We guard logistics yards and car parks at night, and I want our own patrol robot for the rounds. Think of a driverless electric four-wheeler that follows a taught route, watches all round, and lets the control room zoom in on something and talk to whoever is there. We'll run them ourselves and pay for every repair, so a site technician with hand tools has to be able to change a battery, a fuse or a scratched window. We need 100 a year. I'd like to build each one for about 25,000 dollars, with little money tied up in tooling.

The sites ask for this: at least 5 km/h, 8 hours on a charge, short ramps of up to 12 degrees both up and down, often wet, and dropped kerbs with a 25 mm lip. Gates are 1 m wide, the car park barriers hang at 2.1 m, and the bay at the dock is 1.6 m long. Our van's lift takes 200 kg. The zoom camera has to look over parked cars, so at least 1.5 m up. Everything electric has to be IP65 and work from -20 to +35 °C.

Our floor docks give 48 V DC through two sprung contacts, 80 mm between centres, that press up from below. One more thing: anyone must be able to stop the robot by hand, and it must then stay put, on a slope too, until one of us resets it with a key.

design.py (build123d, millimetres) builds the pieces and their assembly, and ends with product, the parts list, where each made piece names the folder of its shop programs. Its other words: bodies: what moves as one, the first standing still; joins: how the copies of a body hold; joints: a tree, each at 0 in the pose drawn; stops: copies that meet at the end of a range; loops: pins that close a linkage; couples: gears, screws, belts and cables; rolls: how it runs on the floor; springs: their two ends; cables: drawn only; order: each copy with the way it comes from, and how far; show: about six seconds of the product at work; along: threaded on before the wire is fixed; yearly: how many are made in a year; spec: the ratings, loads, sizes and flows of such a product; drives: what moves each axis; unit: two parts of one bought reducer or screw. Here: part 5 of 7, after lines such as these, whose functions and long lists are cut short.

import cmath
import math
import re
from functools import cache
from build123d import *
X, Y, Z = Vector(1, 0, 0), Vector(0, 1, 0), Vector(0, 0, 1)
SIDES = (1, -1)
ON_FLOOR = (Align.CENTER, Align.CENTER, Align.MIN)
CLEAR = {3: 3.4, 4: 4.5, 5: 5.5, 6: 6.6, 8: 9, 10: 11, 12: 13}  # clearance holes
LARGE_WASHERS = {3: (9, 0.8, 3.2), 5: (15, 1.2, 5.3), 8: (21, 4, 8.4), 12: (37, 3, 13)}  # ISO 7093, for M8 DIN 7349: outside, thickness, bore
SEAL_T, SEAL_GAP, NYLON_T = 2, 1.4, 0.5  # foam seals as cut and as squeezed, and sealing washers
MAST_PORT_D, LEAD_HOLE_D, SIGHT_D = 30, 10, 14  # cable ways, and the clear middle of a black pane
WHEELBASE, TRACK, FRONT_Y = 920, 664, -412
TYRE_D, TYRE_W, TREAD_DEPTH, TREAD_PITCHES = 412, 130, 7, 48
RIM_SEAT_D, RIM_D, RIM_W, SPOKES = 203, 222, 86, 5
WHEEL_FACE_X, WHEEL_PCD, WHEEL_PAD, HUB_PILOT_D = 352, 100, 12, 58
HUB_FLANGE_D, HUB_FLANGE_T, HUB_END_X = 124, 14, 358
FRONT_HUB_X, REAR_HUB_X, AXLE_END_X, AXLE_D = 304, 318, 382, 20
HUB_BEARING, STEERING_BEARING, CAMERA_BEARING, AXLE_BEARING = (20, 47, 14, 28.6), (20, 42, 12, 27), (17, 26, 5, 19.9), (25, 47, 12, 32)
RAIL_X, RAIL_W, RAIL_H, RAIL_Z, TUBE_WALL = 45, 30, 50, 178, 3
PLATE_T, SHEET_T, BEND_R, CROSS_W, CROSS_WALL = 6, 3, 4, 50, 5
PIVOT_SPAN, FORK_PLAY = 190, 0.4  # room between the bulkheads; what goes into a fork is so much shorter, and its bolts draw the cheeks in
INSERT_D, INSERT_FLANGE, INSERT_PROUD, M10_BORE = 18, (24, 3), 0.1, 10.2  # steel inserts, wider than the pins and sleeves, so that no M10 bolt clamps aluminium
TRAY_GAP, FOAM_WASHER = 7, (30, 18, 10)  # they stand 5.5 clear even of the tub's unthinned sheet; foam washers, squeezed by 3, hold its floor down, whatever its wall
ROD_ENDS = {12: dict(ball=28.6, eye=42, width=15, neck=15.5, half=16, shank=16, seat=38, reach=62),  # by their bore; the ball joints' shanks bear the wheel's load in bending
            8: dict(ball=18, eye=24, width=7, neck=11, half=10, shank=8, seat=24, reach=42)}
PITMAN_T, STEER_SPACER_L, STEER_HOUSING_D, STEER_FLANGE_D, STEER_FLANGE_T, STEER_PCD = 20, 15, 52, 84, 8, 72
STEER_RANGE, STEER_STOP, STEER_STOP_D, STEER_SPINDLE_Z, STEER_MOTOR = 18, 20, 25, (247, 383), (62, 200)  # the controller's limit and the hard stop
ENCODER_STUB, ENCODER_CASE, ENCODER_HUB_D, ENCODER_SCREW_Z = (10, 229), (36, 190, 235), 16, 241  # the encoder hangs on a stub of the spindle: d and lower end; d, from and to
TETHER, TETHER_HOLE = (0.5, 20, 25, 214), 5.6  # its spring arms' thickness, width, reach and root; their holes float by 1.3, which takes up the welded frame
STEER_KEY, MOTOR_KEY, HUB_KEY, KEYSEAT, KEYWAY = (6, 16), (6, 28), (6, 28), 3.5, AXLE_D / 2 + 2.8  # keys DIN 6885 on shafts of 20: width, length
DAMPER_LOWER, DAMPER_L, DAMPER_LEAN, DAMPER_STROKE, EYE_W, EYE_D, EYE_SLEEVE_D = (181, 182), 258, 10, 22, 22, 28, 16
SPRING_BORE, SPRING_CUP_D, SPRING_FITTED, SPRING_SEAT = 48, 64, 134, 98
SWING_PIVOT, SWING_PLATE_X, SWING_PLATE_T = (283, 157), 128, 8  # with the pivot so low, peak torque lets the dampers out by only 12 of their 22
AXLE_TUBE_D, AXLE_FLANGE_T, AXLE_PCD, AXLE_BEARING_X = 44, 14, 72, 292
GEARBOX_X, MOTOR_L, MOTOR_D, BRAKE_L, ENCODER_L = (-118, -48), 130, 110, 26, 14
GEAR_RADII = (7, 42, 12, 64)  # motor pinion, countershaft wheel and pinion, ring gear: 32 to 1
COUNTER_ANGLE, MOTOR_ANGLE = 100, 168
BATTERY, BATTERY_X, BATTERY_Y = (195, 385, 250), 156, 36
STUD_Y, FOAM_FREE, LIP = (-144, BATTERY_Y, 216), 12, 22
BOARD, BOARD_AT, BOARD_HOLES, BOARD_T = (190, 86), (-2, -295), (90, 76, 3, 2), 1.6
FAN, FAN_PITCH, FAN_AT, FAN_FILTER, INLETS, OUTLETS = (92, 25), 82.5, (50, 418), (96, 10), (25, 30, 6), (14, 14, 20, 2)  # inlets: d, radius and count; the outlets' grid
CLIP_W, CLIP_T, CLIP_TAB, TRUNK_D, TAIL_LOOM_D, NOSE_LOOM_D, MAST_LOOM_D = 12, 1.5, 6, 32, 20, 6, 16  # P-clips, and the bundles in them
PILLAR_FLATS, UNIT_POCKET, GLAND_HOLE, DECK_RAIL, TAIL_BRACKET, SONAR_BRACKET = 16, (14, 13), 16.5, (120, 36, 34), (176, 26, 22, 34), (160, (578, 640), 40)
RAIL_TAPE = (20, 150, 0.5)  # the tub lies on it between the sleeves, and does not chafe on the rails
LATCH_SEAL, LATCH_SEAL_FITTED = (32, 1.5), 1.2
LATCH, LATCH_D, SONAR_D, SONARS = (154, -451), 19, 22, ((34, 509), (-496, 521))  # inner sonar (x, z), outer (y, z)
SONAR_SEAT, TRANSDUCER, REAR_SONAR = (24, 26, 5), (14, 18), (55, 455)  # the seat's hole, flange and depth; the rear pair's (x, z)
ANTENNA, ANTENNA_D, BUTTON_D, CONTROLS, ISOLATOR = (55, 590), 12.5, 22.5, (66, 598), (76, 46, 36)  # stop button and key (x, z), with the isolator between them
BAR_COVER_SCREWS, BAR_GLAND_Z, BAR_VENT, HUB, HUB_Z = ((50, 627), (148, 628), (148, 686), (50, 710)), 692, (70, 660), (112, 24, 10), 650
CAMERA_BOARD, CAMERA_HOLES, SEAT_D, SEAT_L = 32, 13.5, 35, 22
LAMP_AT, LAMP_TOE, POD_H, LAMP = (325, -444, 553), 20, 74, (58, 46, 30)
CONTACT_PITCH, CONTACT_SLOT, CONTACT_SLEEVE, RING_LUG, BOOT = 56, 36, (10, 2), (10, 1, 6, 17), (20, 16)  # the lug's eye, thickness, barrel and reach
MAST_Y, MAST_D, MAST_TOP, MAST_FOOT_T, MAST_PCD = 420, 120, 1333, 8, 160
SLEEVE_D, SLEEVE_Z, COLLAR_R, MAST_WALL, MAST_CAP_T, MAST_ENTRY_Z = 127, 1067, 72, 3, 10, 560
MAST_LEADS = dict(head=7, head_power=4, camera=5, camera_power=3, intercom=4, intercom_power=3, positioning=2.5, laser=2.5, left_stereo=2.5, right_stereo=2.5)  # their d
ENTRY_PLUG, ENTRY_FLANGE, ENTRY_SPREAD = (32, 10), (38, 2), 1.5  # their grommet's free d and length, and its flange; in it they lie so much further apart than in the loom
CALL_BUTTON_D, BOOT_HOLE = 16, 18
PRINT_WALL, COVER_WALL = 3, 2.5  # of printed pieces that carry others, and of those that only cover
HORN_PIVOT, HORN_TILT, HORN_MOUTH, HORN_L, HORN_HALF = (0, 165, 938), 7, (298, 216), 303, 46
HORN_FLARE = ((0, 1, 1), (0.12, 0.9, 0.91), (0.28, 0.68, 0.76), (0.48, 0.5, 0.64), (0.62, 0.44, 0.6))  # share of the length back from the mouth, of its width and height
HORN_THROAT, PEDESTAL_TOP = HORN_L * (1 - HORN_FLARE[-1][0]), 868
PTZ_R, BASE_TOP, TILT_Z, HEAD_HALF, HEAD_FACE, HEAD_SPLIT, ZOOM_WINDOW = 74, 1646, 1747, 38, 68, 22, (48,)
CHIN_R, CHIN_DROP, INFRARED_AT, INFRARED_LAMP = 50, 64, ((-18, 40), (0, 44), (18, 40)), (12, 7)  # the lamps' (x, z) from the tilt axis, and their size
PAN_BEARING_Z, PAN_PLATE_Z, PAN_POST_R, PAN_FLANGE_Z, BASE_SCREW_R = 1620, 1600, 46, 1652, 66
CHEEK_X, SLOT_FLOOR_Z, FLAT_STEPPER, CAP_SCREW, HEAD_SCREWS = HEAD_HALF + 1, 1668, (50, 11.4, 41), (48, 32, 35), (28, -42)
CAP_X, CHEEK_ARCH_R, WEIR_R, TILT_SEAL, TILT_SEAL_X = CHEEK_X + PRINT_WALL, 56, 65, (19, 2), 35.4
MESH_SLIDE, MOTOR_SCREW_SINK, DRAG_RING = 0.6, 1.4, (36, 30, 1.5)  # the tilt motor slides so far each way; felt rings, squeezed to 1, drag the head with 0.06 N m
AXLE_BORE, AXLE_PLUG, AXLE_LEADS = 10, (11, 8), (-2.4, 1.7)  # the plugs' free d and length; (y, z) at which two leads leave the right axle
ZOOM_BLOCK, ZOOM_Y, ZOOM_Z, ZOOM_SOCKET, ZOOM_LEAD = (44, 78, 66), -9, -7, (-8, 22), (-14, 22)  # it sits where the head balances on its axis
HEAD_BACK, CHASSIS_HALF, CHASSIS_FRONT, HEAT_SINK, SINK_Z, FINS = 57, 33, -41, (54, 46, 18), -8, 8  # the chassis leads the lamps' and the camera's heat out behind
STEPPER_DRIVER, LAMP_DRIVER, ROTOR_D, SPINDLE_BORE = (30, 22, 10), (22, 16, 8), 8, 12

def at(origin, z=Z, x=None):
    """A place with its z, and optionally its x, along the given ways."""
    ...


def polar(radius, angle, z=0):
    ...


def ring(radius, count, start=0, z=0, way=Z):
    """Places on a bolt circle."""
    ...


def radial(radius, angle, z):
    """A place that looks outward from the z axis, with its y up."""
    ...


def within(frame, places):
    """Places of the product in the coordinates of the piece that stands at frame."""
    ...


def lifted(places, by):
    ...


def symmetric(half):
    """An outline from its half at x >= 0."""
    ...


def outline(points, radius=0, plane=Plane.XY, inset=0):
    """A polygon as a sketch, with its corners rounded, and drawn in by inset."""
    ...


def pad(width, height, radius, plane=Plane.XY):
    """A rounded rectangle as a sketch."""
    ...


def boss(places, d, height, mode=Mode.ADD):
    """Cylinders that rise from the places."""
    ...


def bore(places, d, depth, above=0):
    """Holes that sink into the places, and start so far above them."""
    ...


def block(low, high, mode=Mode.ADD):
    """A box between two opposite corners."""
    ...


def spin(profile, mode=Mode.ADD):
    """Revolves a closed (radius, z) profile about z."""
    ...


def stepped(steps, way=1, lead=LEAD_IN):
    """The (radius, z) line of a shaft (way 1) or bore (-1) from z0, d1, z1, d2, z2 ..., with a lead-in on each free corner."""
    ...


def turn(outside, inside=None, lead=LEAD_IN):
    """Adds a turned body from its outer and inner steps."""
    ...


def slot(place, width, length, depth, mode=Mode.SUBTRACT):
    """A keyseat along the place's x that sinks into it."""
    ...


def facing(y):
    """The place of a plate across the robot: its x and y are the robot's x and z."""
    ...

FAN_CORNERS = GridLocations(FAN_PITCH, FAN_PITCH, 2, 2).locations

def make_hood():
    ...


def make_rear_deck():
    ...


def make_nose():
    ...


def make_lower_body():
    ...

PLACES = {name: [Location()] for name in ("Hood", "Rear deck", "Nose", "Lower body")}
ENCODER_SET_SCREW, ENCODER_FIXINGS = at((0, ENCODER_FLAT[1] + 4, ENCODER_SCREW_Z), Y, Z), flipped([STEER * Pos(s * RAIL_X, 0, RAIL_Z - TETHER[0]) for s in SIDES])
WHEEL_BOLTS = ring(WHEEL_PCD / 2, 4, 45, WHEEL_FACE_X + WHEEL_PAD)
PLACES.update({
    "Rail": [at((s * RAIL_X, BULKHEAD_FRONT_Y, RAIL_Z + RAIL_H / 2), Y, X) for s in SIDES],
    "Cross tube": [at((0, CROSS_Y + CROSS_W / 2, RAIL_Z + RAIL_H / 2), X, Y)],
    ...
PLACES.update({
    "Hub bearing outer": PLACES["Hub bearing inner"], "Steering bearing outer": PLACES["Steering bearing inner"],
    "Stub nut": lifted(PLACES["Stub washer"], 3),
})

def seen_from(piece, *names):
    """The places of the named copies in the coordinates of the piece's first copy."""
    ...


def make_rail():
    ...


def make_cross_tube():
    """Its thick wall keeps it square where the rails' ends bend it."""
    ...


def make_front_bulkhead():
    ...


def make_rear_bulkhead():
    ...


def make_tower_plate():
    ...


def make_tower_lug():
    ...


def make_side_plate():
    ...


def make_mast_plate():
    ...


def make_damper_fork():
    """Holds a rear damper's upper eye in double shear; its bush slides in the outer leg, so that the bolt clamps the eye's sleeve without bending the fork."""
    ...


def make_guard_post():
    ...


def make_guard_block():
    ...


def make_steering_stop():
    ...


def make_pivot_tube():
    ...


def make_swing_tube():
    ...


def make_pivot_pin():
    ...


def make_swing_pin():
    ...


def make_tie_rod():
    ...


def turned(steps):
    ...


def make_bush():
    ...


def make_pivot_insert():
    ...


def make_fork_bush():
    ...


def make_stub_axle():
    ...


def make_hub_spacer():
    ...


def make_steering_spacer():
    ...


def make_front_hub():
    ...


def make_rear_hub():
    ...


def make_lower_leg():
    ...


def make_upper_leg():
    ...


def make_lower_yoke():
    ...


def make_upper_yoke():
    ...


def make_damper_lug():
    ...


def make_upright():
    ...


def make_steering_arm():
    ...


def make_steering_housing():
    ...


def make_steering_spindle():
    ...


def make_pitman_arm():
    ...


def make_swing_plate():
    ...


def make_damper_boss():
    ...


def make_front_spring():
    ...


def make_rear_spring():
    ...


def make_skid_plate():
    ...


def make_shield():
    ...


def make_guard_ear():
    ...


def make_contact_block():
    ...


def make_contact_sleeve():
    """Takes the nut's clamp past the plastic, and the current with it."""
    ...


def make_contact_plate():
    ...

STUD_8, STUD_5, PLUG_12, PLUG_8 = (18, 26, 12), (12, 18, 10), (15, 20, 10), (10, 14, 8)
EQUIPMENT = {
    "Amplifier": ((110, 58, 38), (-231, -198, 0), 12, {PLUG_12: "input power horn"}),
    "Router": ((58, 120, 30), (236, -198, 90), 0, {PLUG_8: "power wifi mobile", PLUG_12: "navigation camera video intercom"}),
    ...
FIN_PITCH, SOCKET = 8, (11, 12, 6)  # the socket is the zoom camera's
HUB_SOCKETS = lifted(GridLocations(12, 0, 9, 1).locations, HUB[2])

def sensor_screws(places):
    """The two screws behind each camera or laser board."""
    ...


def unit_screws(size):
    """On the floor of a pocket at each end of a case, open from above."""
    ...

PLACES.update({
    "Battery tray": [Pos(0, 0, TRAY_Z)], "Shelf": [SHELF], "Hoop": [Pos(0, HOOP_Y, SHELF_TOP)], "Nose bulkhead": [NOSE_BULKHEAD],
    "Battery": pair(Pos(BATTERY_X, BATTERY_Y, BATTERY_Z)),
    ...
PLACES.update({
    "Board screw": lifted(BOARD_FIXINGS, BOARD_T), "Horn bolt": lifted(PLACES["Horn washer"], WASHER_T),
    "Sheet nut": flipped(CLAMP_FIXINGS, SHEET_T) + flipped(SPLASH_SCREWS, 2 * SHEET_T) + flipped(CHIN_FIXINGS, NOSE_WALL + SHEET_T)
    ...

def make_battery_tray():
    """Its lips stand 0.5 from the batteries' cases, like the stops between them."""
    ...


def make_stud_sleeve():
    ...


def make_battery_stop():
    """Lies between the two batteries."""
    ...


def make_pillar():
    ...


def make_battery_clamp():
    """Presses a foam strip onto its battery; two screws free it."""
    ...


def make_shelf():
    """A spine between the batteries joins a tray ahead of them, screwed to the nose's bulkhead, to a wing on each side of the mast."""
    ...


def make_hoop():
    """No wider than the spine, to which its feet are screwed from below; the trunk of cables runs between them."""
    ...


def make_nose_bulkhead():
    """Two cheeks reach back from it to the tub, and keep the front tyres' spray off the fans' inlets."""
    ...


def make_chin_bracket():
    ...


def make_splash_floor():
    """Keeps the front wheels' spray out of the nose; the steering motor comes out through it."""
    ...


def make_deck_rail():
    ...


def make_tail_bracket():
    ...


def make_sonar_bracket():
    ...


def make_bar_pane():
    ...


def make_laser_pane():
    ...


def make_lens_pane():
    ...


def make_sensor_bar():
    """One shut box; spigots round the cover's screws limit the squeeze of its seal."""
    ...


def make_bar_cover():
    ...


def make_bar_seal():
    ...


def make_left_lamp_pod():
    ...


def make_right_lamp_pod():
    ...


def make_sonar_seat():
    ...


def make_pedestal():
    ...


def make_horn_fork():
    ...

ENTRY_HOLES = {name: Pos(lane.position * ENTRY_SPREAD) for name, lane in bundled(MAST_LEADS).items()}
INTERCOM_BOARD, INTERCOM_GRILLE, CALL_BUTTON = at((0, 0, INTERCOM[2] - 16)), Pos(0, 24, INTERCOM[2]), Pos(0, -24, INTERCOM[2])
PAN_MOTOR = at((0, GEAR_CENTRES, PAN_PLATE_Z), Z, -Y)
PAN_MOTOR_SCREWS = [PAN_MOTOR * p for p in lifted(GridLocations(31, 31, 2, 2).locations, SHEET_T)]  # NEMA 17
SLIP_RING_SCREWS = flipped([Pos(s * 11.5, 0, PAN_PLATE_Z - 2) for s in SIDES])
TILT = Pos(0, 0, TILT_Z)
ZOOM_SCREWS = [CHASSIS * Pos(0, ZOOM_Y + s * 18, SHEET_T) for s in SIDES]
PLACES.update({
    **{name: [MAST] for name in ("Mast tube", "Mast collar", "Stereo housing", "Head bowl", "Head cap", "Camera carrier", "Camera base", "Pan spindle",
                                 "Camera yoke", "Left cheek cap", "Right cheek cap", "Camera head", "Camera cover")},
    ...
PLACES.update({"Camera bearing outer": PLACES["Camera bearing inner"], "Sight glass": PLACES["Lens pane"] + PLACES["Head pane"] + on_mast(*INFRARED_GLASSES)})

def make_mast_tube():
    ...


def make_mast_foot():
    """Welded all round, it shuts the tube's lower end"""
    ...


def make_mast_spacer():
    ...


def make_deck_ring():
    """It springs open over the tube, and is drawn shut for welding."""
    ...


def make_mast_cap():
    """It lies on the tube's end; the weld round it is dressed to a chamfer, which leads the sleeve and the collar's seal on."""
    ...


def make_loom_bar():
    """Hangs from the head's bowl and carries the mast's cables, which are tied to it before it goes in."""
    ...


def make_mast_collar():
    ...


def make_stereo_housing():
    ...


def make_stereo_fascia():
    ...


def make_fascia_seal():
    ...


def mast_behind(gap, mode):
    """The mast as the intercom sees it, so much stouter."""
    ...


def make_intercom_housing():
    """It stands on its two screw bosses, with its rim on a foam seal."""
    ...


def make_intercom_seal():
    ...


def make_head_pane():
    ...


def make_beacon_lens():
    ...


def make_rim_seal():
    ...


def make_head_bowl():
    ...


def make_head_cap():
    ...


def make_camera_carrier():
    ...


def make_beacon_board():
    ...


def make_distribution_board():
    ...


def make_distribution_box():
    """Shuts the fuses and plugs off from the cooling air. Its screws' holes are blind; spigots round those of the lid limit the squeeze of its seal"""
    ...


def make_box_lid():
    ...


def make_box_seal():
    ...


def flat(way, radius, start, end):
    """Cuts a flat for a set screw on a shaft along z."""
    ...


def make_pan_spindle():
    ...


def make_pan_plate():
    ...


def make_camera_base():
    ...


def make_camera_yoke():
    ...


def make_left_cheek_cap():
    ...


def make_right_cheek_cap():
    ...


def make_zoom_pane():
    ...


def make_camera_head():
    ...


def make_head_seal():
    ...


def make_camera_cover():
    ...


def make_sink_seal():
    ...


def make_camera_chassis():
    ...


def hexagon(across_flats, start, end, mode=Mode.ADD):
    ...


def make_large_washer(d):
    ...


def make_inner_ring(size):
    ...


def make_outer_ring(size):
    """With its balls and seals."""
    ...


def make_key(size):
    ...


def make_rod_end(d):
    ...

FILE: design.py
def make_rod_ball(d):
    end = ROD_ENDS[d]
    with BuildPart() as ball:
        Sphere(end["ball"] / 2)
        Cylinder(end["neck"] / 2, 2 * end["half"])
        Cylinder(d / 2 + 0.1, 2 * end["half"], mode=Mode.SUBTRACT)
    return ball.part


def damper_eye(z):
    boss([at((0, -EYE_W / 2 + 2, z), Y)], EYE_D, EYE_W - 4)
    boss([at((0, -EYE_W / 2, z), Y)], EYE_SLEEVE_D + 0.1, EYE_W, Mode.SUBTRACT)


PISTON_Z, PISTON_T, DAMPER_TUBE_D = 140, 10, 36


def make_damper_body():
    top = PISTON_Z + PISTON_T + DAMPER_STROKE
    with BuildPart() as body:
        turn((10, 15, 26, 28, 58, DAMPER_TUBE_D, top + 10), None, 1.5)
        damper_eye(0)
        bore([Pos(0, 0, top)], 28.2, PISTON_T + 2 * DAMPER_STROKE)
        bore([Pos(0, 0, top + 10)], 12.1, 10)
    return body.part


def make_damper_rod():
    seat = SPRING_SEAT + SPRING_FITTED
    with BuildPart() as rod:
        turn((PISTON_Z, 28, PISTON_Z + PISTON_T, 12, seat - 6, SPRING_BORE - 1, seat, SPRING_CUP_D, seat + 5, 15, DAMPER_L - 10))
        damper_eye(DAMPER_L)
    return rod.part


def make_spring_collar():
    with BuildPart() as collar:
        turn((SPRING_SEAT - 10, SPRING_CUP_D, SPRING_SEAT, SPRING_BORE - 1, SPRING_SEAT + 5), (SPRING_SEAT - 10, DAMPER_TUBE_D, SPRING_SEAT + 5))
        bore(ring(SPRING_CUP_D / 2, 6, 0, SPRING_SEAT - 4), 8, 6)
    return collar.part


def make_eye_sleeve():
    return turned(((-EYE_W / 2, EYE_SLEEVE_D, EYE_W / 2), (-EYE_W / 2, M10_BORE, EYE_W / 2), 0.3))

def make_wheel():
    seat, lip, half, face = RIM_SEAT_D / 2, RIM_D / 2, RIM_W / 2, WHEEL_FACE_X - TRACK / 2
    with BuildPart() as spoke:
        extrude(outline([(52, face), (seat - 6, face + 4), (seat - 3, face + 18), (52, face + WHEEL_PAD)], plane=Plane.XZ), 13, both=True)
    with BuildPart() as wheel:
        spin([(seat - 4, -half), (lip, -half), (lip, 4 - half), (seat, 4 - half), (seat, half - 4), (lip, half - 4), (lip, half), (seat - 1, half), (seat - 8, face + 2), (seat - 4, face - 6)])
        turn((face, HUB_FLANGE_D + 4, face + WHEEL_PAD), (face, HUB_PILOT_D, face + WHEEL_PAD), 1)
        with PolarLocations(0, SPOKES, 18):
            add(spoke.part)
        boss([Pos(0, 0, face + WHEEL_PAD - 5)], HUB_PILOT_D + 1.2, 2.5, Mode.SUBTRACT)  # groove for the cap's barb
        bore(lifted(WHEEL_BOLTS, -TRACK / 2), CLEAR[10], WHEEL_PAD)
        bore(lifted(WHEEL_BOLTS, -TRACK / 2), 25, 0, 10)
        boss([at(polar(seat - 4, 54, face + 6), polar(-1, 54, 1))], 7, 22)  # valve
    return wheel.part


TREAD = ((0, 0, 14, 16, 0), (20, 0.5, 20, 14, 30), (-20, 0.5, 20, 14, -30), (54, 0, 36, 17, 14), (-54, 0, 36, 17, -14))  # across, pitches on, width, length, slant


def make_tyre():
    crown, side, seat, bead = TYRE_D / 2, TYRE_W / 2, RIM_SEAT_D / 2, RIM_W / 2 - 4
    casing = lambda deep: [(seat, bead), (RIM_D / 2 + 1, bead), (RIM_D / 2 + 6, bead + 13), (145, side - 2), (174, side - 2), (184, side + 1 - 0.7 * deep), (crown - 5 - deep, side - 3 - 0.5 * deep), (crown - deep, 34)]
    section = lambda half: outline([*half, *((r, -z) for r, z in reversed(half))], plane=Plane.XZ)
    with BuildPart() as envelope:
        extrude(section(casing(0.5)), 30, both=True)
        Box(2 * TYRE_D, TYRE_D, 66, mode=Mode.SUBTRACT)
        Cylinder(crown, 66)
    with BuildPart() as lugs:
        for offset_z, phase, width, length, slant in TREAD:
            with Locations(radial(178, 360 * phase / TREAD_PITCHES, offset_z) * Rot(0, 0, slant)):
                Box(length, width, 40, align=ON_FLOOR)
        add(envelope.part, mode=Mode.INTERSECT)
        boss([Pos(0, 0, -44)], 2 * (crown - TREAD_DEPTH) - 12, 88, Mode.SUBTRACT)
    with BuildPart() as tyre:
        revolve(section(casing(TREAD_DEPTH)), Axis.Z)
        with PolarLocations(0, TREAD_PITCHES):
            add(lugs.part)
        revolve(section([(seat - 1, bead - 10), (145, side - 11), (crown - 22, side - 14), (crown - 16, 30)]), Axis.Z, mode=Mode.SUBTRACT)
    return tyre.part


def make_hub_cap():
    seat = HUB_PILOT_D / 2
    with BuildPart() as cap:
        spin([(seat - 1.5, -5), (seat - 0.4, -5), (seat + 0.4, -3), (seat, -2.5), (seat, 0), (32, 0), (29, 19), (24, 23), (0, 23), (0, 21), (23, 21), (seat - 1.5, 17)])
    return cap.part


# The transaxle, z along the axle
COUNTER = polar(GEAR_RADII[2] + GEAR_RADII[3] + 0.2, COUNTER_ANGLE)
MOTOR = COUNTER + polar(GEAR_RADII[0] + GEAR_RADII[1] + 0.2, MOTOR_ANGLE)
MOTOR_END = GEARBOX_X[1] + MOTOR_L
CAGE_Z, RING_GEAR_Z, COUNTER_WHEEL_Z = -81, (-110, -100), (-70, -58)


def make_axle_case():
    (near, far), end, face = GEARBOX_X, AXLE_BEARING_X + AXLE_BEARING[2] + 6, SWING_PLATE_X - FORK_PLAY / 2
    with BuildPart() as case:
        for centre, d in ((Vector(), 144), (COUNTER, 100), (MOTOR, MOTOR_D)):
            boss([Pos(centre + Z * near)], d, far - near)
        turn((-end, 56, 24 - end, AXLE_TUBE_D, -face, AXLE_PCD + 20, near, 58, far + 12, AXLE_TUBE_D,
              SWING_PLATE_X - AXLE_FLANGE_T, AXLE_PCD + 20, face, AXLE_TUBE_D, end - 24, 56, end), None, 1)
        for centre, radius in zip((MOTOR, COUNTER, Vector()), (GEAR_RADII[0], GEAR_RADII[1], GEAR_RADII[3])):
            boss([Pos(centre + Z * (near + 6))], 2 * radius + 4, far - near - 12, Mode.SUBTRACT)
        bore([Pos(0, 0, end)], 32, 2 * end)
        bore([Pos(COUNTER + Z * (far - 2))], 12.1, far - near - 4)
        bore([Pos(MOTOR + Z * far)], 14.4, 8)
        bore([Pos(0, 0, end), at((0, 0, -end), -Z)], AXLE_BEARING[1], AXLE_BEARING[2] + 6)
        boss(seen_from("Axle case", "Axle bearing")[1:3], AXLE_BEARING[1], AXLE_BEARING[2], Mode.SUBTRACT)
        bore(seen_from("Axle case", "Axle bolt"), 8, SWING_PLATE_T + AXLE_FLANGE_T)
    return case.part


def on_motor_axis(outside, inside):
    with BuildPart() as part:
        with Locations(MOTOR):
            add(turned((outside, inside)))
    return part.part


def make_drive_motor():
    return on_motor_axis((GEARBOX_X[1], MOTOR_D, MOTOR_END), (GEARBOX_X[1], 14.4, GEARBOX_X[1] + 10, 76, MOTOR_END - 10, 12.1, MOTOR_END))


def make_drive_rotor():
    return on_motor_axis((COUNTER_WHEEL_Z[0], 2 * GEAR_RADII[0], GEARBOX_X[1] + 16, 74, MOTOR_END - 34, 34, MOTOR_END - 14, 12, MOTOR_END + BRAKE_L + ENCODER_L - 4), None)


def make_brake():
    return on_motor_axis((MOTOR_END, 96, MOTOR_END + 8, 88, MOTOR_END + BRAKE_L), (MOTOR_END, 12.1, MOTOR_END + BRAKE_L))


def make_drive_encoder():
    start = MOTOR_END + BRAKE_L
    return on_motor_axis((start, 56, start + ENCODER_L), (start, 12.1, start + ENCODER_L - 3, 0, start + ENCODER_L))


def make_countershaft():
    with BuildPart() as shaft:
        with Locations(COUNTER):
            add(turned(((GEARBOX_X[0] + 3, 12, RING_GEAR_Z[0], 2 * GEAR_RADII[2], COUNTER_WHEEL_Z[0], 2 * GEAR_RADII[1], COUNTER_WHEEL_Z[1], 12, GEARBOX_X[1] - 3), None)))
    return shaft.part


def make_differential():
    """Ring gear and cage, with the two bevel planets on their pin."""
    with BuildPart() as cage:
        turn((RING_GEAR_Z[0], 2 * GEAR_RADII[3], RING_GEAR_Z[1], 64, GEARBOX_X[1] - 8), (RING_GEAR_Z[0], 25.1, CAGE_Z - 18, 54, CAGE_Z + 18, 25.1, GEARBOX_X[1] - 8))
        boss([at((0, -28, CAGE_Z), Y)], 8, 56)
        with Locations(*(at((0, s * 13, CAGE_Z), s * Y) for s in SIDES)):
            Cone(9, 15, 8, align=ON_FLOOR)
    return cage.part


def half_shaft(side):
    """From its bevel gear in the cage to the keyed and threaded end."""
    gear_z = side * CAGE_Z
    with BuildPart() as shaft:
        spin([(0, gear_z + 9.3), (13, gear_z + 9.3), (21, gear_z + 15.3), (21, gear_z + 17.8), (12.5, gear_z + 17.8),
              *stepped((gear_z + 20, AXLE_BEARING[0], REAR_HUB_X, AXLE_D - 0.02, HUB_END_X - 1, 16, AXLE_END_X))[1:], (0, AXLE_END_X)])
        slot(at((AXLE_D / 2, 0, (REAR_HUB_X + HUB_END_X) / 2), X, Z), *HUB_KEY, KEYSEAT)
    return shaft.part


def make_left_half_shaft():
    return half_shaft(1)


def make_right_half_shaft():
    return mirror(half_shaft(-1), Plane.XY)


def make_axle_bearing():
    return turned(((0, AXLE_BEARING[1], AXLE_BEARING[2]), (0, AXLE_BEARING[0] + 0.06, AXLE_BEARING[2])))


def make_axle_seal():
    return turned(((0, AXLE_BEARING[1], 6), (0, AXLE_BEARING[0] - 1.2, 2, 38, 6)))  # the lip as moulded, inside the shaft


def make_steering_motor():
    with BuildPart() as case:
        turn((0, STEER_FLANGE_D, STEER_FLANGE_T, STEER_MOTOR[0], 90, STEER_MOTOR[0] + 1, STEER_MOTOR[1]), (0, 34.1, 44, 0, STEER_MOTOR[1]))
        bore(ring(STEER_PCD / 2, 4, 45, STEER_FLANGE_T), CLEAR[5], STEER_FLANGE_T)
    return case.part


def make_steering_output():
    with BuildPart() as hub:
        turn((3, 34, 43.9), (3, STEERING_BEARING[0] + 0.02, 39, 0, 43.9))
        block((-MOTOR_KEY[0] / 2, 0, 3), (MOTOR_KEY[0] / 2, KEYWAY, 39), Mode.SUBTRACT)
    return hub.part


def make_steering_encoder():
    """Its own bearings centre it on the shaft and set its air gap; the spring arms only keep it from turning."""
    (d, low, high), (t, width, reach, root), end = ENCODER_CASE, TETHER, RAIL_X + 8
    arm = [(reach + t, root), (reach + t, RAIL_Z), (end, RAIL_Z), (end, RAIL_Z - t), (reach, RAIL_Z - t), (reach, root - t)]
    with BuildPart() as sensor:
        turn((low, d, high), (low, 0, ENCODER_STUB[1] - 4.1, ENCODER_HUB_D - 1.9, high))
        extrude(outline(symmetric(arm), plane=Plane.XZ), width / 2, both=True)
        bore(seen_from("Steering encoder", "Encoder washer"), TETHER_HOLE, t)
    return sensor.part


def make_encoder_hub():
    (d, end), top = ENCODER_STUB, STEER_SPINDLE_Z[0] - 2
    with BuildPart() as hub:
        turn((end - 4, ENCODER_HUB_D - 2, ENCODER_CASE[2] + 1, ENCODER_HUB_D, top), (end - 4, 0, end - 1, d + 0.02, top))
        bore([ENCODER_SET_SCREW], 3, 5)
    return hub.part


# Bought electrics

BATTERY_POSTS = {name: Pos(56, y, BATTERY[2]) for name, y in (("plus", 155), ("minus", -155), ("data", 0))}


def make_battery():
    top = BATTERY[2]
    with BuildPart() as battery:
        extrude(pad(*BATTERY[:2], 14), top)
        fillet(battery.edges().group_by(Axis.Z)[0], 5)
        boss([BATTERY_POSTS["plus"], BATTERY_POSTS["minus"]], 20, 8)
        boss([BATTERY_POSTS["data"]], 12, 8)
        for side in SIDES:
            block((-42, side * 142, top - 36), (42, side * 186, top), Mode.SUBTRACT)
            boss([at((-42, side * 172, top - 7), X)], 12, 84)  # grip
    return battery.part


def make_ring_lug():
    eye, t, barrel, reach = RING_LUG
    with BuildPart() as lug:
        turn((0, eye, t), (0, 5.3, t), 0)
        block((-2, 3, 0), (2, reach - 6, t))
        boss([at((0, reach - 9, barrel / 2), Y)], barrel, 9)
    return lug.part


def make_boot(snout):
    """A rubber cap that grips the tip of a terminal's screw; its snout covers the lug."""
    (d, high), (washer, seat, _), (eye, _, barrel, reach) = BOOT, LARGE_WASHERS[5], RING_LUG
    with BuildPart() as boot:
        turn((0, d, high), None, 1.5)
        if snout:
            block((-barrel / 2 - 2, 0, 0), (barrel / 2 + 2, reach + 5, seat + barrel + 2))
            block((-barrel / 2, 0, 0), (barrel / 2, reach + 5, seat + barrel), Mode.SUBTRACT)
        spin([(0, 0), (washer / 2 - 0.2, 0), (washer / 2 - 0.2, seat + 1.5), (eye / 2 - 0.7, seat + 2.5), (eye / 2 - 0.7, high - 7), (2.4, high - 7), (2.4, high - 2), (0, high - 2)], Mode.SUBTRACT)
    return boot.part


def make_foam_strip():
    with BuildPart() as strip:
        Box(20, 280, FOAM_FREE)
    return strip.part


def make_rail_tape():
    with BuildPart() as tape:
        Box(*RAIL_TAPE, align=ON_FLOOR)
    return tape.part


def make_foam_washer():
    outside, inside, high = FOAM_WASHER
    return turned(((0, outside, high), (0, inside, high), 0))


def make_clip(d):
    """A P-clip round a bundle of cables, with its tab on the sheet."""
    r, middle = d / 2 + CLIP_T, [at((0, -CLIP_W / 2, d / 2 + CLIP_T), Y)]
    with BuildPart() as clip:
        boss(middle, 2 * r, CLIP_W)
        block((0, -CLIP_W / 2, 0), (r + 2 * CLIP_TAB, CLIP_W / 2, SHEET_T))
        boss(middle, d, CLIP_W, Mode.SUBTRACT)
        boss([Pos(r + CLIP_TAB, 0)], CLEAR[4], SHEET_T, Mode.SUBTRACT)
    return clip.part


def make_cable_tie():
    """Drawn tight round the loom bar and the cables beside it."""
    r, back = MAST_LOOM_D / 2, MAST_LOOM_D / 2 + SHEET_T
    with BuildPart() as tie:
        for grow, mode in ((1.2, Mode.ADD), (0, Mode.SUBTRACT)):
            Cylinder(r + grow, 4.8, mode=mode)
            block((0, -r - grow, -2.4), (back + grow, r + grow, 2.4), mode)
        block((back, -3, -3.5), (back + 5, 3, 3.5))
    return tie.part


def make_fan():
    side, high = FAN
    with BuildPart() as fan:
        extrude(pad(side, side, 6), high)
        for inner in (18, 27, 36):
            spin([(inner, 0), (inner + 7.5, 0), (inner + 7.5, high), (inner, high)], Mode.SUBTRACT)
        for angle in (0, 90):
            Box(side, 3, high, rotation=(0, 0, angle), align=ON_FLOOR)
        boss(FAN_CORNERS, CLEAR[4], high, Mode.SUBTRACT)
    return fan.part


def make_fan_filter():
    side, high = FAN_FILTER
    with BuildPart() as grille:
        extrude(pad(side, side, 6), high)
        boss([Location()], side - 8, high - SHEET_T, Mode.SUBTRACT)
        with GridLocations(0, 9, 1, 7):
            Box(side - 26, 7, high, align=ON_FLOOR, mode=Mode.SUBTRACT)
        boss(FAN_CORNERS, CLEAR[4], high, Mode.SUBTRACT)
        boss(lifted(FAN_CORNERS, SHEET_T), 8, high, Mode.SUBTRACT)
    return grille.part


def make_grommet():
    return turned(((-SHEET_T, LEAD_HOLE_D + 0.4, 0, LEAD_HOLE_D + 4, 1.5), (-SHEET_T, 5, 1.5), 0))


def make_mast_grommet():
    """As it lies in the mast's wall, with its flange inside."""
    root, axis, inside = [Pos(0, 0, -12)], [at((0, -MAST_PORT_D, -MAST_D / 2), Y)], MAST_D - 2 * MAST_WALL
    with BuildPart() as grommet:
        boss(root, MAST_PORT_D + 6, 12)
        boss(axis, inside, 2 * MAST_PORT_D, Mode.INTERSECT)
        boss(root, MAST_PORT_D + 0.4, 13)
        boss(axis, MAST_D - 0.2, 2 * MAST_PORT_D, Mode.INTERSECT)
        boss(axis, inside - 4, 2 * MAST_PORT_D, Mode.SUBTRACT)
        boss(root, MAST_PORT_D - 5, 13, Mode.SUBTRACT)
    return grommet.part


def make_entry_grommet():
    """It has a slit hole for each lead, and the mast's port squeezes it shut round them"""
    (d, length), (rim, t) = ENTRY_PLUG, ENTRY_FLANGE
    with BuildPart() as grommet:
        boss([Pos(0, 0, -length)], rim, length + t)
        mast_behind(0, Mode.SUBTRACT)
        turn((-length, d, t), None, 1.5)
        for name, hole in ENTRY_HOLES.items():
            bore([hole], MAST_LEADS[name], length, t)
    return grommet.part


def terminals(name):
    """Each terminal of a unit with its place and kind, in rows across the case, and the depth of these rows."""
    (width, _, height), _, _, kinds = EQUIPMENT[name]
    rows = [(kind, names[k:k + count]) for kind, words in kinds.items() for names, count in [(words.split(), width // kind[1])] for k in range(0, len(names), count)]
    found, depth = {}, sum(kind[1] for kind, _ in rows)
    for k, (kind, names) in enumerate(rows):
        y = sum(before[1] for before, _ in rows[:k]) + (kind[1] - depth) / 2
        found.update({terminal: (Pos(0, y, height) * p, kind) for terminal, p in zip(names, GridLocations(kind[1], 0, len(names), 1).locations)})
    return found, depth


def make_unit(name):
    """A case on the shelf, with its terminals on top, between its fins."""
    (size, _, fins, _), (found, depth) = EQUIPMENT[name], terminals(name)
    with BuildPart() as case:
        extrude(pad(*size[:2], 4), size[2])
        if fins:
            with Locations(*(Pos(0, s * y, size[2]) for s in SIDES for y in range(depth // 2 + 4, size[1] // 2 - 4, FIN_PITCH))):
                Box(size[0], FIN_PITCH - 3, 2 * fins, mode=Mode.SUBTRACT)
        for place, (d, _, high) in found.values():
            boss([place], d, high)
        with Locations(*unit_screws(size)):
            Box(*UNIT_POCKET, size[2], align=ON_FLOOR, mode=Mode.SUBTRACT)
        bore(unit_screws(size), CLEAR[4], SHEET_T)
    return case.part


def make_satellite_antenna():
    with BuildPart() as patch:
        spin([(0, 0), (23, 0), (23, 6), (18, 9), (0, 9)])
        bore(seen_from("Satellite antenna", "Antenna screw"), 4, SHEET_T + 6.5)
    return patch.part


def make_latch():
    with BuildPart() as latch:
        spin([(0, -13), (3, -13), (3, -3), (LATCH_D / 2 - 0.2, -3), (LATCH_D / 2 - 0.2, 0), (17, 0), (16, 4), (13.5, 4), (12.5, 1.5), (0, 1.5)])
        block((-3, -14, 1), (3, 14, 4))
    return latch.part


def make_latch_seal():
    return turned(((0, *LATCH_SEAL), (0, LATCH_D, LATCH_SEAL[1]), 0))


def make_lamp():
    with BuildPart() as lamp:
        extrude(pad(*LAMP[:2], 7, Plane.XY.offset(-2)), -LAMP[2])
        bore(seen_from("Lamp", "Lamp optic")[:4], 13, 6)
        bore(seen_from("Lamp", "Lamp screw")[:1], 4, 19)
    return lamp.part


def make_lamp_optic():
    with BuildPart() as optic:
        spin([(0, -6), (6.5, -6), (6.5, -2), (3, -1), (0, -1)])
    return optic.part


def make_sonar():
    return turned(((-20, SONAR_D, 0, SONAR_D + 4, 2), None))


def make_front_sonar():
    return turned(((-TRANSDUCER[1], TRANSDUCER[0], 0), None))


def make_stop_button():
    return turned(((-30, SONAR_D, 0, 30, 6, 20, 14, 40, 24), None, 1.5))


def make_key_switch():
    with BuildPart() as switch:
        turn((-30, SONAR_D, 0, 29, 6))
        block((-1, -5, 2), (1, 5, 6), Mode.SUBTRACT)
    return switch.part


ISOLATOR_POSTS = dict(zip(("charger", "bus", "dock", "battery"), lifted(GridLocations(40, STUD_8[1], 2, 2).locations, -ISOLATOR[2] - STUD_8[2])))


def make_isolator():
    with BuildPart() as switch:
        extrude(pad(*ISOLATOR[:2], 4), -ISOLATOR[2])
        turn((0, SONAR_D, 14, 12, 20))
        boss(ISOLATOR_POSTS.values(), STUD_8[0], STUD_8[2])
        extrude(pad(19, 20, 4, Plane(facing(0) * Pos(0, 26, 0))), 2.5, both=True)  # its key
    return switch.part


def lock_nut(d, across_flats, height):
    with BuildPart() as nut:
        hexagon(across_flats, 0, height)
        boss([Location()], d, height, Mode.SUBTRACT)
    return nut.part


def make_panel_nut():
    return lock_nut(SONAR_D, 26, 5)


def make_gland_nut():
    return lock_nut(16, 22, 4)


def make_box_gland_nut():
    return lock_nut(12, 17, 4)


def make_antenna():
    with BuildPart() as antenna:
        spin([(0, -14), (6, -14), (6, 0), (13, 0), (12, 22), (8, 30), (7, 92), (4, 96), (0, 96)])
    return antenna.part


def horn_section(back, wide, high, inset=0):
    """Between an ellipse and a rectangle."""
    bulge = lambda v: math.copysign(abs(v) ** (0.72 + 0.4 * back), v)
    with BuildSketch(Plane.XY.offset(HORN_L * (1 - back))) as sketch:
        with BuildLine():
            Spline(*((bulge(p.X) * (wide * HORN_MOUTH[0] / 2 - inset), bulge(p.Y) * (high * HORN_MOUTH[1] / 2 - inset)) for p in (polar(1, a) for a in range(0, 360, 30))), periodic=True)
        make_face()
    return sketch.sketch


def make_horn():
    screws = seen_from("Horn", "Horn screw")
    with BuildPart() as horn:
        loft([horn_section(*s) for s in HORN_FLARE])
        loft([horn_section(*s, 4) for s in HORN_FLARE], mode=Mode.SUBTRACT)
        extrude(horn_section(*HORN_FLARE[-1]), -6)
        spin([(0, -42), (34, -42), (43, -32), (43, 70), (58, HORN_THROAT - 3), (52, HORN_THROAT), (52, 150), (38, 168), (23, HORN_L - 8), (20, HORN_L - 8), (20, HORN_L - 20), (0, HORN_L - 20)])
        boss(lifted(screws, -36), 16, 42)
        bore(screws, 9, 0, 20)
        bore(screws, 4, 12)
        boss([at((-HORN_HALF, 0, 0), X)], 30, 2 * HORN_HALF)
        bore(seen_from("Horn", "Horn washer"), 8, 28)
    return horn.part


def make_horn_screw():
    with BuildPart() as screw:
        spin([(0, -10), (2, -10), (2, 0), (4, 0), (4, 1.5), (2.5, 3), (0, 3)])
        for angle in (0, 90):
            slot(Pos(0, 0, 3) * Rot(0, 0, angle), 1, 4.4, 1.8)
    return screw.part


def sensor_board(barrel_d):
    """A board with its barrel in front and its plug behind."""
    with BuildPart() as module:
        turn((-BOARD_T, CAMERA_BOARD, 0, 16, 6, barrel_d, SEAT_L - 5), None, 0)
        block((-4, -3, -BOARD_T - 4), (4, 3, 0))
        bore(sensor_screws([Location()]), 2.4, BOARD_T)
    return module.part


def make_camera():
    return sensor_board(14)


def make_laser():
    return sensor_board(11)


def make_intercom():
    with BuildPart() as module:
        extrude(pad(36, 70, 4), -BOARD_T)
        boss([Pos(0, 26, 0)], 16, 12)
        boss([Pos(0, CALL_BUTTON.position.Y)], CALL_BUTTON_D, 18)
        bore(sensor_screws([Location()]), 2.4, BOARD_T)
    return module.part


def make_membrane():
    return turned(((0, 22, 0.4), None, 0))


def make_button_boot():
    return turned(((-1, 24, 0, BOOT_HOLE + 0.4, PRINT_WALL + 3), (-1, CALL_BUTTON_D + 0.2, PRINT_WALL + 2.1, 0, PRINT_WALL + 3), 0))


def make_sensor_hub():
    with BuildPart() as hub:
        extrude(pad(*HUB[:2], 2), HUB[2])
        with Locations(*HUB_SOCKETS):
            Box(8, 6, 4, align=ON_FLOOR)
    return hub.part


def stepper_shaft(start, end, rotor_d, rotor_z):
    with BuildPart() as rotor:
        boss([Pos(0, 0, start)], 4.98, end - start)
        boss([Pos(0, 0, rotor_z[0])], rotor_d, rotor_z[1] - rotor_z[0])
        flat(X, 2, end - 13, end)
    return rotor.part


def make_pan_motor():
    with BuildPart() as motor:
        extrude(pad(42, 42, 5), -38)
        boss([Location()], 22, 2)
        bore([Pos(0, 0, -8)], 26, 22)
        bore([Pos(0, 0, 2)], 5.1, 38)
        bore(within(PAN_MOTOR, PAN_MOTOR_SCREWS), 3, SHEET_T + 5)
    return motor.part


def make_pan_rotor():
    return stepper_shaft(-35, 19, 25.6, (-29.8, -8.2))


def make_tilt_motor():
    side_l, depth, holes = FLAT_STEPPER
    with BuildPart() as motor:
        extrude(pad(side_l, side_l, 3), depth)
        bore([Pos(0, 0, 9)], 30, 6.5)
        bore([Pos(0, 0, depth)], 5.1, depth - 1)
        boss(GridLocations(holes, holes, 2, 2).locations, 3, 6, Mode.SUBTRACT)
    return motor.part


def make_tilt_rotor():
    return stepper_shaft(1.2, 25, 29.6, (2.7, 8.8))


def make_slip_ring():
    with BuildPart() as stator:
        turn((-26, 15.5, -2, 30, 0), (-26, 0, -22, 10.1, 0), 0)
        bore(within(Pos(0, 0, PAN_PLATE_Z), SLIP_RING_SCREWS), CLEAR[3], 2)
    return stator.part


def make_slip_ring_rotor():
    return turned(((-21.8, 10, 0, ROTOR_D, 14), None))


def make_rotor_sleeve():
    """Turns the slip ring's rotor, and lets it float as the pan plate is slid."""
    return turned(((0, SPINDLE_BORE + 0.3, 8), (0, ROTOR_D - 0.3, 8), 0))


def make_drag_ring():
    outside, inside, t = DRAG_RING
    return turned(((0, outside, t), (0, inside, t), 0))


def make_axle_plug(leads=()):
    """A blind cup, or a solid bung with a hole for each lead."""
    d, length = AXLE_PLUG
    with BuildPart() as plug:
        turn((0, d, length), None if leads else (0, 0, 2.5, d - 5, length))
        for s in leads:
            boss([Pos((AXLE_LEADS[0] + s * AXLE_LEADS[1]) / 2, s * AXLE_LEADS[1])], 3, length, Mode.SUBTRACT)
    return plug.part


def make_cheek_seal():
    with BuildPart() as strip:
        turn(*((-PRINT_WALL / 2, 2 * r, PRINT_WALL / 2) for r in (CHEEK_ARCH_R + SEAL_T, CHEEK_ARCH_R)), 0)
        split(bisect_by=Plane.ZX)
    return strip.part


def make_module(size):
    """A potted driver."""
    with BuildPart() as module:
        extrude(pad(*size[:2], 2), size[2])
    return module.part


def make_heat_sink():
    width, height, depth = HEAT_SINK
    pitch = (width - 2) / (FINS - 1)
    with BuildPart() as sink:
        Box(*HEAT_SINK, align=ON_FLOOR)
        with Locations(*lifted(GridLocations(pitch, 0, FINS - 1, 1).locations, 4)):
            Box(pitch - 2, height, depth, align=ON_FLOOR, mode=Mode.SUBTRACT)
    return sink.part


def make_home_sensor():
    return turned(((0, 8, 10.5), None))


def make_zoom_camera():
    with BuildPart() as camera:
        with Locations((0, ZOOM_Y, ZOOM_Z)):
            Box(*ZOOM_BLOCK)
        boss([at((0, ZOOM_Y, 4), -Y)], 42, HEAD_FACE - 7 + ZOOM_Y)
        with Locations(at((*ZOOM_SOCKET, ZOOM_Z - ZOOM_BLOCK[2] / 2), -Z, X)):
            Box(*SOCKET, align=ON_FLOOR)
        bore(within(TILT, ZOOM_SCREWS), 3, SHEET_T + 5)
    return camera.part


def make_infrared_lamp():
    d, length = INFRARED_LAMP
    with BuildPart() as lamp:
        spin([(0, 0), (d / 2, 0), (d / 2, length - 1.5), (3, length), (0, length)])
    return lamp.part


def placed(name, piece):
    return [place * piece for place in PLACES[name]]


if __name__ == "__main__":
    assembly = Compound(children=[
        *placed("Hood", make_hood()),  # Hood
        *placed("Rear deck", make_rear_deck()),  # Rear deck
        *placed("Nose", make_nose()),  # Nose
        *placed("Lower body", make_lower_body()),  # Lower body
        *placed("Rail", make_rail()),  # Rail
        *placed("Cross tube", make_cross_tube()),  # Cross tube
        *placed("Front bulkhead", make_front_bulkhead()),  # Front bulkhead
        *placed("Rear bulkhead", make_rear_bulkhead()),  # Rear bulkhead
        *placed("Tower plate", make_tower_plate()),  # Tower plate
        *placed("Tower lug", make_tower_lug()),  # Tower lug
        *placed("Side plate", make_side_plate()),  # Side plate
        *placed("Mast plate", make_mast_plate()),  # Mast plate
        *placed("Damper fork", make_damper_fork()),  # Damper fork
        *placed("Fork bush", make_fork_bush()),  # Fork bush
        *placed("Heavy washer", make_large_washer(8)),  # Heavy washer
        *placed("Guard post", make_guard_post()),  # Guard post
        *placed("Guard block", make_guard_block()),  # Guard block
        *placed("Steering stop", make_steering_stop()),  # Steering stop
        *placed("Pivot tube", make_pivot_tube()),  # Pivot tube
        *placed("Pivot pin", make_pivot_pin()),  # Pivot pin
        *placed("Swing tube", make_swing_tube()),  # Swing tube
        *placed("Swing pin", make_swing_pin()),  # Swing pin
        *placed("Bush", make_bush()),  # Bush
        *placed("Pivot insert", make_pivot_insert()),  # Pivot insert
        *placed("Lower leg", make_lower_leg()),  # Lower leg

        *placed("Upper leg", make_upper_leg()),  # Upper leg
        *placed("Lower yoke", make_lower_yoke()),  # Lower yoke
        *placed("Upper yoke", make_upper_yoke()),  # Upper yoke
        *placed("Damper lug", make_damper_lug()),  # Damper lug
        *placed("Ball joint", make_rod_end(12)),  # Ball joint
        *placed("Joint ball", make_rod_ball(12)),  # Joint ball
        *placed("Safety washer", make_large_washer(12)),  # Safety washer
        *placed("Upright", make_upright()),  # Upright
        *placed("Steering arm", make_steering_arm()),  # Steering arm
        *placed("Stub axle", make_stub_axle()),  # Stub axle
        *placed("Front hub", make_front_hub()),  # Front hub
        *placed("Rear hub", make_rear_hub()),  # Rear hub
        *placed("Hub bearing inner", make_inner_ring(HUB_BEARING)),  # Hub bearing inner
        *placed("Hub spacer", make_hub_spacer()),  # Hub spacer
        *placed("Hub key", make_key(HUB_KEY)),  # Hub key
        *placed("Hub cap", make_hub_cap()),  # Hub cap
        *placed("Wheel", make_wheel()),  # Wheel
        *placed("Tyre", make_tyre()),  # Tyre
        *placed("Steering housing", make_steering_housing()),  # Steering housing
        *placed("Steering spindle", make_steering_spindle()),  # Steering spindle
        *placed("Pitman arm", make_pitman_arm()),  # Pitman arm
        *placed("Steering bearing inner", make_inner_ring(STEERING_BEARING)),  # Steering bearing inner
        *placed("Steering spacer", make_steering_spacer()),  # Steering spacer
        *placed("Steering key", make_key(STEER_KEY)),  # Steering key
        *placed("Motor key", make_key(MOTOR_KEY)),  # Motor key
        *placed("Steering motor", make_steering_motor()),  # Steering motor
        *placed("Steering output", make_steering_output()),  # Steering output
        *placed("Steering encoder", make_steering_encoder()),  # Steering encoder
        *placed("Encoder hub", make_encoder_hub()),  # Encoder hub
        *placed("Encoder washer", make_large_washer(3)),  # Encoder washer
        *placed("Tie rod", make_tie_rod()),  # Tie rod
        *placed("Tie rod end", make_rod_end(8)),  # Tie rod end
        *placed("Tie ball", make_rod_ball(8)),  # Tie ball
        *placed("Damper body", make_damper_body()),  # Damper body
        *placed("Damper rod", make_damper_rod()),  # Damper rod
        *placed("Spring collar", make_spring_collar()),  # Spring collar
        *placed("Front spring", make_front_spring()),  # Front spring
        *placed("Rear spring", make_rear_spring()),  # Rear spring
        *placed("Eye sleeve", make_eye_sleeve()),  # Eye sleeve
        *placed("Swing plate", make_swing_plate()),  # Swing plate
        *placed("Damper boss", make_damper_boss()),  # Damper boss
        *placed("Axle case", make_axle_case()),  # Axle case
        *placed("Drive motor", make_drive_motor()),  # Drive motor
        *placed("Drive rotor", make_drive_rotor()),  # Drive rotor
        *placed("Brake", make_brake()),  # Brake
        *placed("Drive encoder", make_drive_encoder()),  # Drive encoder
        *placed("Countershaft", make_countershaft()),  # Countershaft
        *placed("Differential", make_differential()),  # Differential
        *placed("Left half shaft", make_left_half_shaft()),  # Left half shaft
        *placed("Right half shaft", make_right_half_shaft()),  # Right half shaft
        *placed("Axle bearing", make_axle_bearing()),  # Axle bearing
        *placed("Axle seal", make_axle_seal()),  # Axle seal
        *placed("Skid plate", make_skid_plate()),  # Skid plate
        *placed("Shield", make_shield()),  # Shield
        *placed("Guard ear", make_guard_ear()),  # Guard ear
        *placed("Contact block", make_contact_block()),  # Contact block
        *placed("Contact plate", make_contact_plate()),  # Contact plate
        *placed("Contact sleeve", make_contact_sleeve()),  # Contact sleeve
        *placed("Contact washer", make_large_washer(5)),  # Contact washer
        *placed("Ring lug", make_ring_lug()),  # Ring lug
        *placed("Terminal boot", make_boot(True)),  # Terminal boot
        *placed("Nut cap", make_boot(False)),  # Nut cap
        *placed("Hub bearing outer", make_outer_ring(HUB_BEARING)),  # Hub bearing outer
        *placed("Steering bearing outer", make_outer_ring(STEERING_BEARING)),  # Steering bearing outer
        *placed("Battery tray", make_battery_tray()),  # Battery tray
        *placed("Shelf", make_shelf()),  # Shelf
        *placed("Battery clamp", make_battery_clamp()),  # Battery clamp
        *placed("Hoop", make_hoop()),  # Hoop
        *placed("Nose bulkhead", make_nose_bulkhead()),  # Nose bulkhead
        *placed("Battery", make_battery()),  # Battery
        *placed("Foam strip", make_foam_strip()),  # Foam strip
        *placed("Fan", make_fan()),  # Fan
        *placed("Fan filter", make_fan_filter()),  # Fan filter
        *placed("Cable tie", make_cable_tie()),  # Cable tie
        *placed("Foam washer", make_foam_washer()),  # Foam washer
        *placed("Rail tape", make_rail_tape()),  # Rail tape
        *placed("Stud sleeve", make_stud_sleeve()),  # Stud sleeve
        *placed("Battery stop", make_battery_stop()),  # Battery stop
        *placed("Pillar", make_pillar()),  # Pillar
        *placed("Deck rail", make_deck_rail()),  # Deck rail
        *placed("Tail bracket", make_tail_bracket()),  # Tail bracket
        *placed("Sonar bracket", make_sonar_bracket()),  # Sonar bracket
        *placed("Chin bracket", make_chin_bracket()),  # Chin bracket
        *placed("Splash floor", make_splash_floor()),  # Splash floor
        *placed("Amplifier", make_unit("Amplifier")),  # Amplifier
        *placed("Router", make_unit("Router")),  # Router
        *placed("Inertial sensor", make_unit("Inertial sensor")),  # Inertial sensor
        *placed("Navigation computer", make_unit("Navigation computer")),  # Navigation computer
        *placed("Video computer", make_unit("Video computer")),  # Video computer
        *placed("Contactor", make_unit("Contactor")),  # Contactor
        *placed("Main fuse", make_unit("Main fuse")),  # Main fuse
        *placed("Fuse block", make_unit("Fuse block")),  # Fuse block
        *placed("Minus bar", make_unit("Minus bar")),  # Minus bar
        *placed("Motor controller", make_unit("Motor controller")),  # Motor controller
        *placed("Safety relay", make_unit("Safety relay")),  # Safety relay
        *placed("Precharge resistor", make_unit("Precharge resistor")),  # Precharge resistor
        *placed("Converter", make_unit("Converter")),  # Converter
        *placed("Charger", make_unit("Charger")),  # Charger
        *placed("Distribution board", make_distribution_board()),  # Distribution board
        *placed("Distribution box", make_distribution_box()),  # Distribution box
        *placed("Box lid", make_box_lid()),  # Box lid
        *placed("Box seal", make_box_seal()),  # Box seal
        *placed("Box gland nut", make_box_gland_nut()),  # Box gland nut
        *placed("Latch", make_latch()),  # Latch
        *placed("Latch seal", make_latch_seal()),  # Latch seal
        *placed("Satellite antenna", make_satellite_antenna()),  # Satellite antenna
        *placed("Gland nut", make_gland_nut()),  # Gland nut
        *placed("Sensor bar", make_sensor_bar()),  # Sensor bar
        *placed("Bar cover", make_bar_cover()),  # Bar cover
        *placed("Bar seal", make_bar_seal()),  # Bar seal
        *placed("Sensor hub", make_sensor_hub()),  # Sensor hub
        *placed("Breather", make_membrane()),  # Breather
        *placed("Left lamp pod", make_left_lamp_pod()),  # Left lamp pod
        *placed("Right lamp pod", make_right_lamp_pod()),  # Right lamp pod
        *placed("Bar pane", make_bar_pane()),  # Bar pane
        *placed("Lamp", make_lamp()),  # Lamp
        *placed("Lamp optic", make_lamp_optic()),  # Lamp optic
        *placed("Sonar", make_sonar()),  # Sonar
        *placed("Sonar seat", make_sonar_seat()),  # Sonar seat
        *placed("Front sonar", make_front_sonar()),  # Front sonar
        *placed("Stop button", make_stop_button()),  # Stop button
        *placed("Key switch", make_key_switch()),  # Key switch
        *placed("Isolator", make_isolator()),  # Isolator
        *placed("Panel nut", make_panel_nut()),  # Panel nut
        *placed("Antenna", make_antenna()),  # Antenna
        *placed("Pedestal", make_pedestal()),  # Pedestal
        *placed("Horn", make_horn()),  # Horn
        *placed("Horn screw", make_horn_screw()),  # Horn screw
        *placed("Horn fork", make_horn_fork()),  # Horn fork
        *placed("Grommet", make_grommet()),  # Grommet
        *placed("Trunk clip", make_clip(TRUNK_D)),  # Trunk clip
        *placed("Tail clip", make_clip(TAIL_LOOM_D)),  # Tail clip
        *placed("Nose clip", make_clip(NOSE_LOOM_D)),  # Nose clip
        *placed("Mast tube", make_mast_tube()),  # Mast tube
        *placed("Mast collar", make_mast_collar()),  # Mast collar
        *placed("Stereo housing", make_stereo_housing()),  # Stereo housing
        *placed("Head bowl", make_head_bowl()),  # Head bowl
        *placed("Rim seal", make_rim_seal()),  # Rim seal
        *placed("Head cap", make_head_cap()),  # Head cap
        *placed("Camera carrier", make_camera_carrier()),  # Camera carrier
        *placed("Camera base", make_camera_base()),  # Camera base
        *placed("Pan spindle", make_pan_spindle()),  # Pan spindle
        *placed("Camera yoke", make_camera_yoke()),  # Camera yoke
        *placed("Left cheek cap", make_left_cheek_cap()),  # Left cheek cap
        *placed("Right cheek cap", make_right_cheek_cap()),  # Right cheek cap
        *placed("Camera head", make_camera_head()),  # Camera head
        *placed("Camera cover", make_camera_cover()),  # Camera cover
        *placed("Camera chassis", make_camera_chassis()),  # Camera chassis
        *placed("Head seal", make_head_seal()),  # Head seal
        *placed("Sink seal", make_sink_seal()),  # Sink seal
        *placed("Cheek seal", make_cheek_seal()),  # Cheek seal
        *placed("Mast foot", make_mast_foot()),  # Mast foot
        *placed("Deck ring", make_deck_ring()),  # Deck ring
        *placed("Mast cap", make_mast_cap()),  # Mast cap
        *placed("Loom bar", make_loom_bar()),  # Loom bar
        *placed("Mast spacer", make_mast_spacer()),  # Mast spacer
        *placed("Stereo fascia", make_stereo_fascia()),  # Stereo fascia
        *placed("Fascia seal", make_fascia_seal()),  # Fascia seal
        *placed("Intercom housing", make_intercom_housing()),  # Intercom housing
        *placed("Intercom seal", make_intercom_seal()),  # Intercom seal
        *placed("Intercom", make_intercom()),  # Intercom
        *placed("Intercom membrane", make_membrane()),  # Intercom membrane
        *placed("Button boot", make_button_boot()),  # Button boot
        *placed("Camera", make_camera()),  # Camera
        *placed("Infrared camera", make_camera()),  # Infrared camera
        *placed("Laser", make_laser()),  # Laser
        *placed("Lens pane", make_lens_pane()),  # Lens pane
        *placed("Laser pane", make_laser_pane()),  # Laser pane
        *placed("Head pane", make_head_pane()),  # Head pane
        *placed("Beacon lens", make_beacon_lens()),  # Beacon lens
        *placed("Zoom pane", make_zoom_pane()),  # Zoom pane
        *placed("Mast grommet", make_mast_grommet()),  # Mast grommet
        *placed("Entry grommet", make_entry_grommet()),  # Entry grommet
        *placed("Beacon board", make_beacon_board()),  # Beacon board
        *placed("Pan plate", make_pan_plate()),  # Pan plate
        *placed("Pan motor", make_pan_motor()),  # Pan motor
        *placed("Pan rotor", make_pan_rotor()),  # Pan rotor
        *placed("Slip ring", make_slip_ring()),  # Slip ring
        *placed("Slip ring rotor", make_slip_ring_rotor()),  # Slip ring rotor
        *placed("Camera bearing inner", make_inner_ring(CAMERA_BEARING)),  # Camera bearing inner
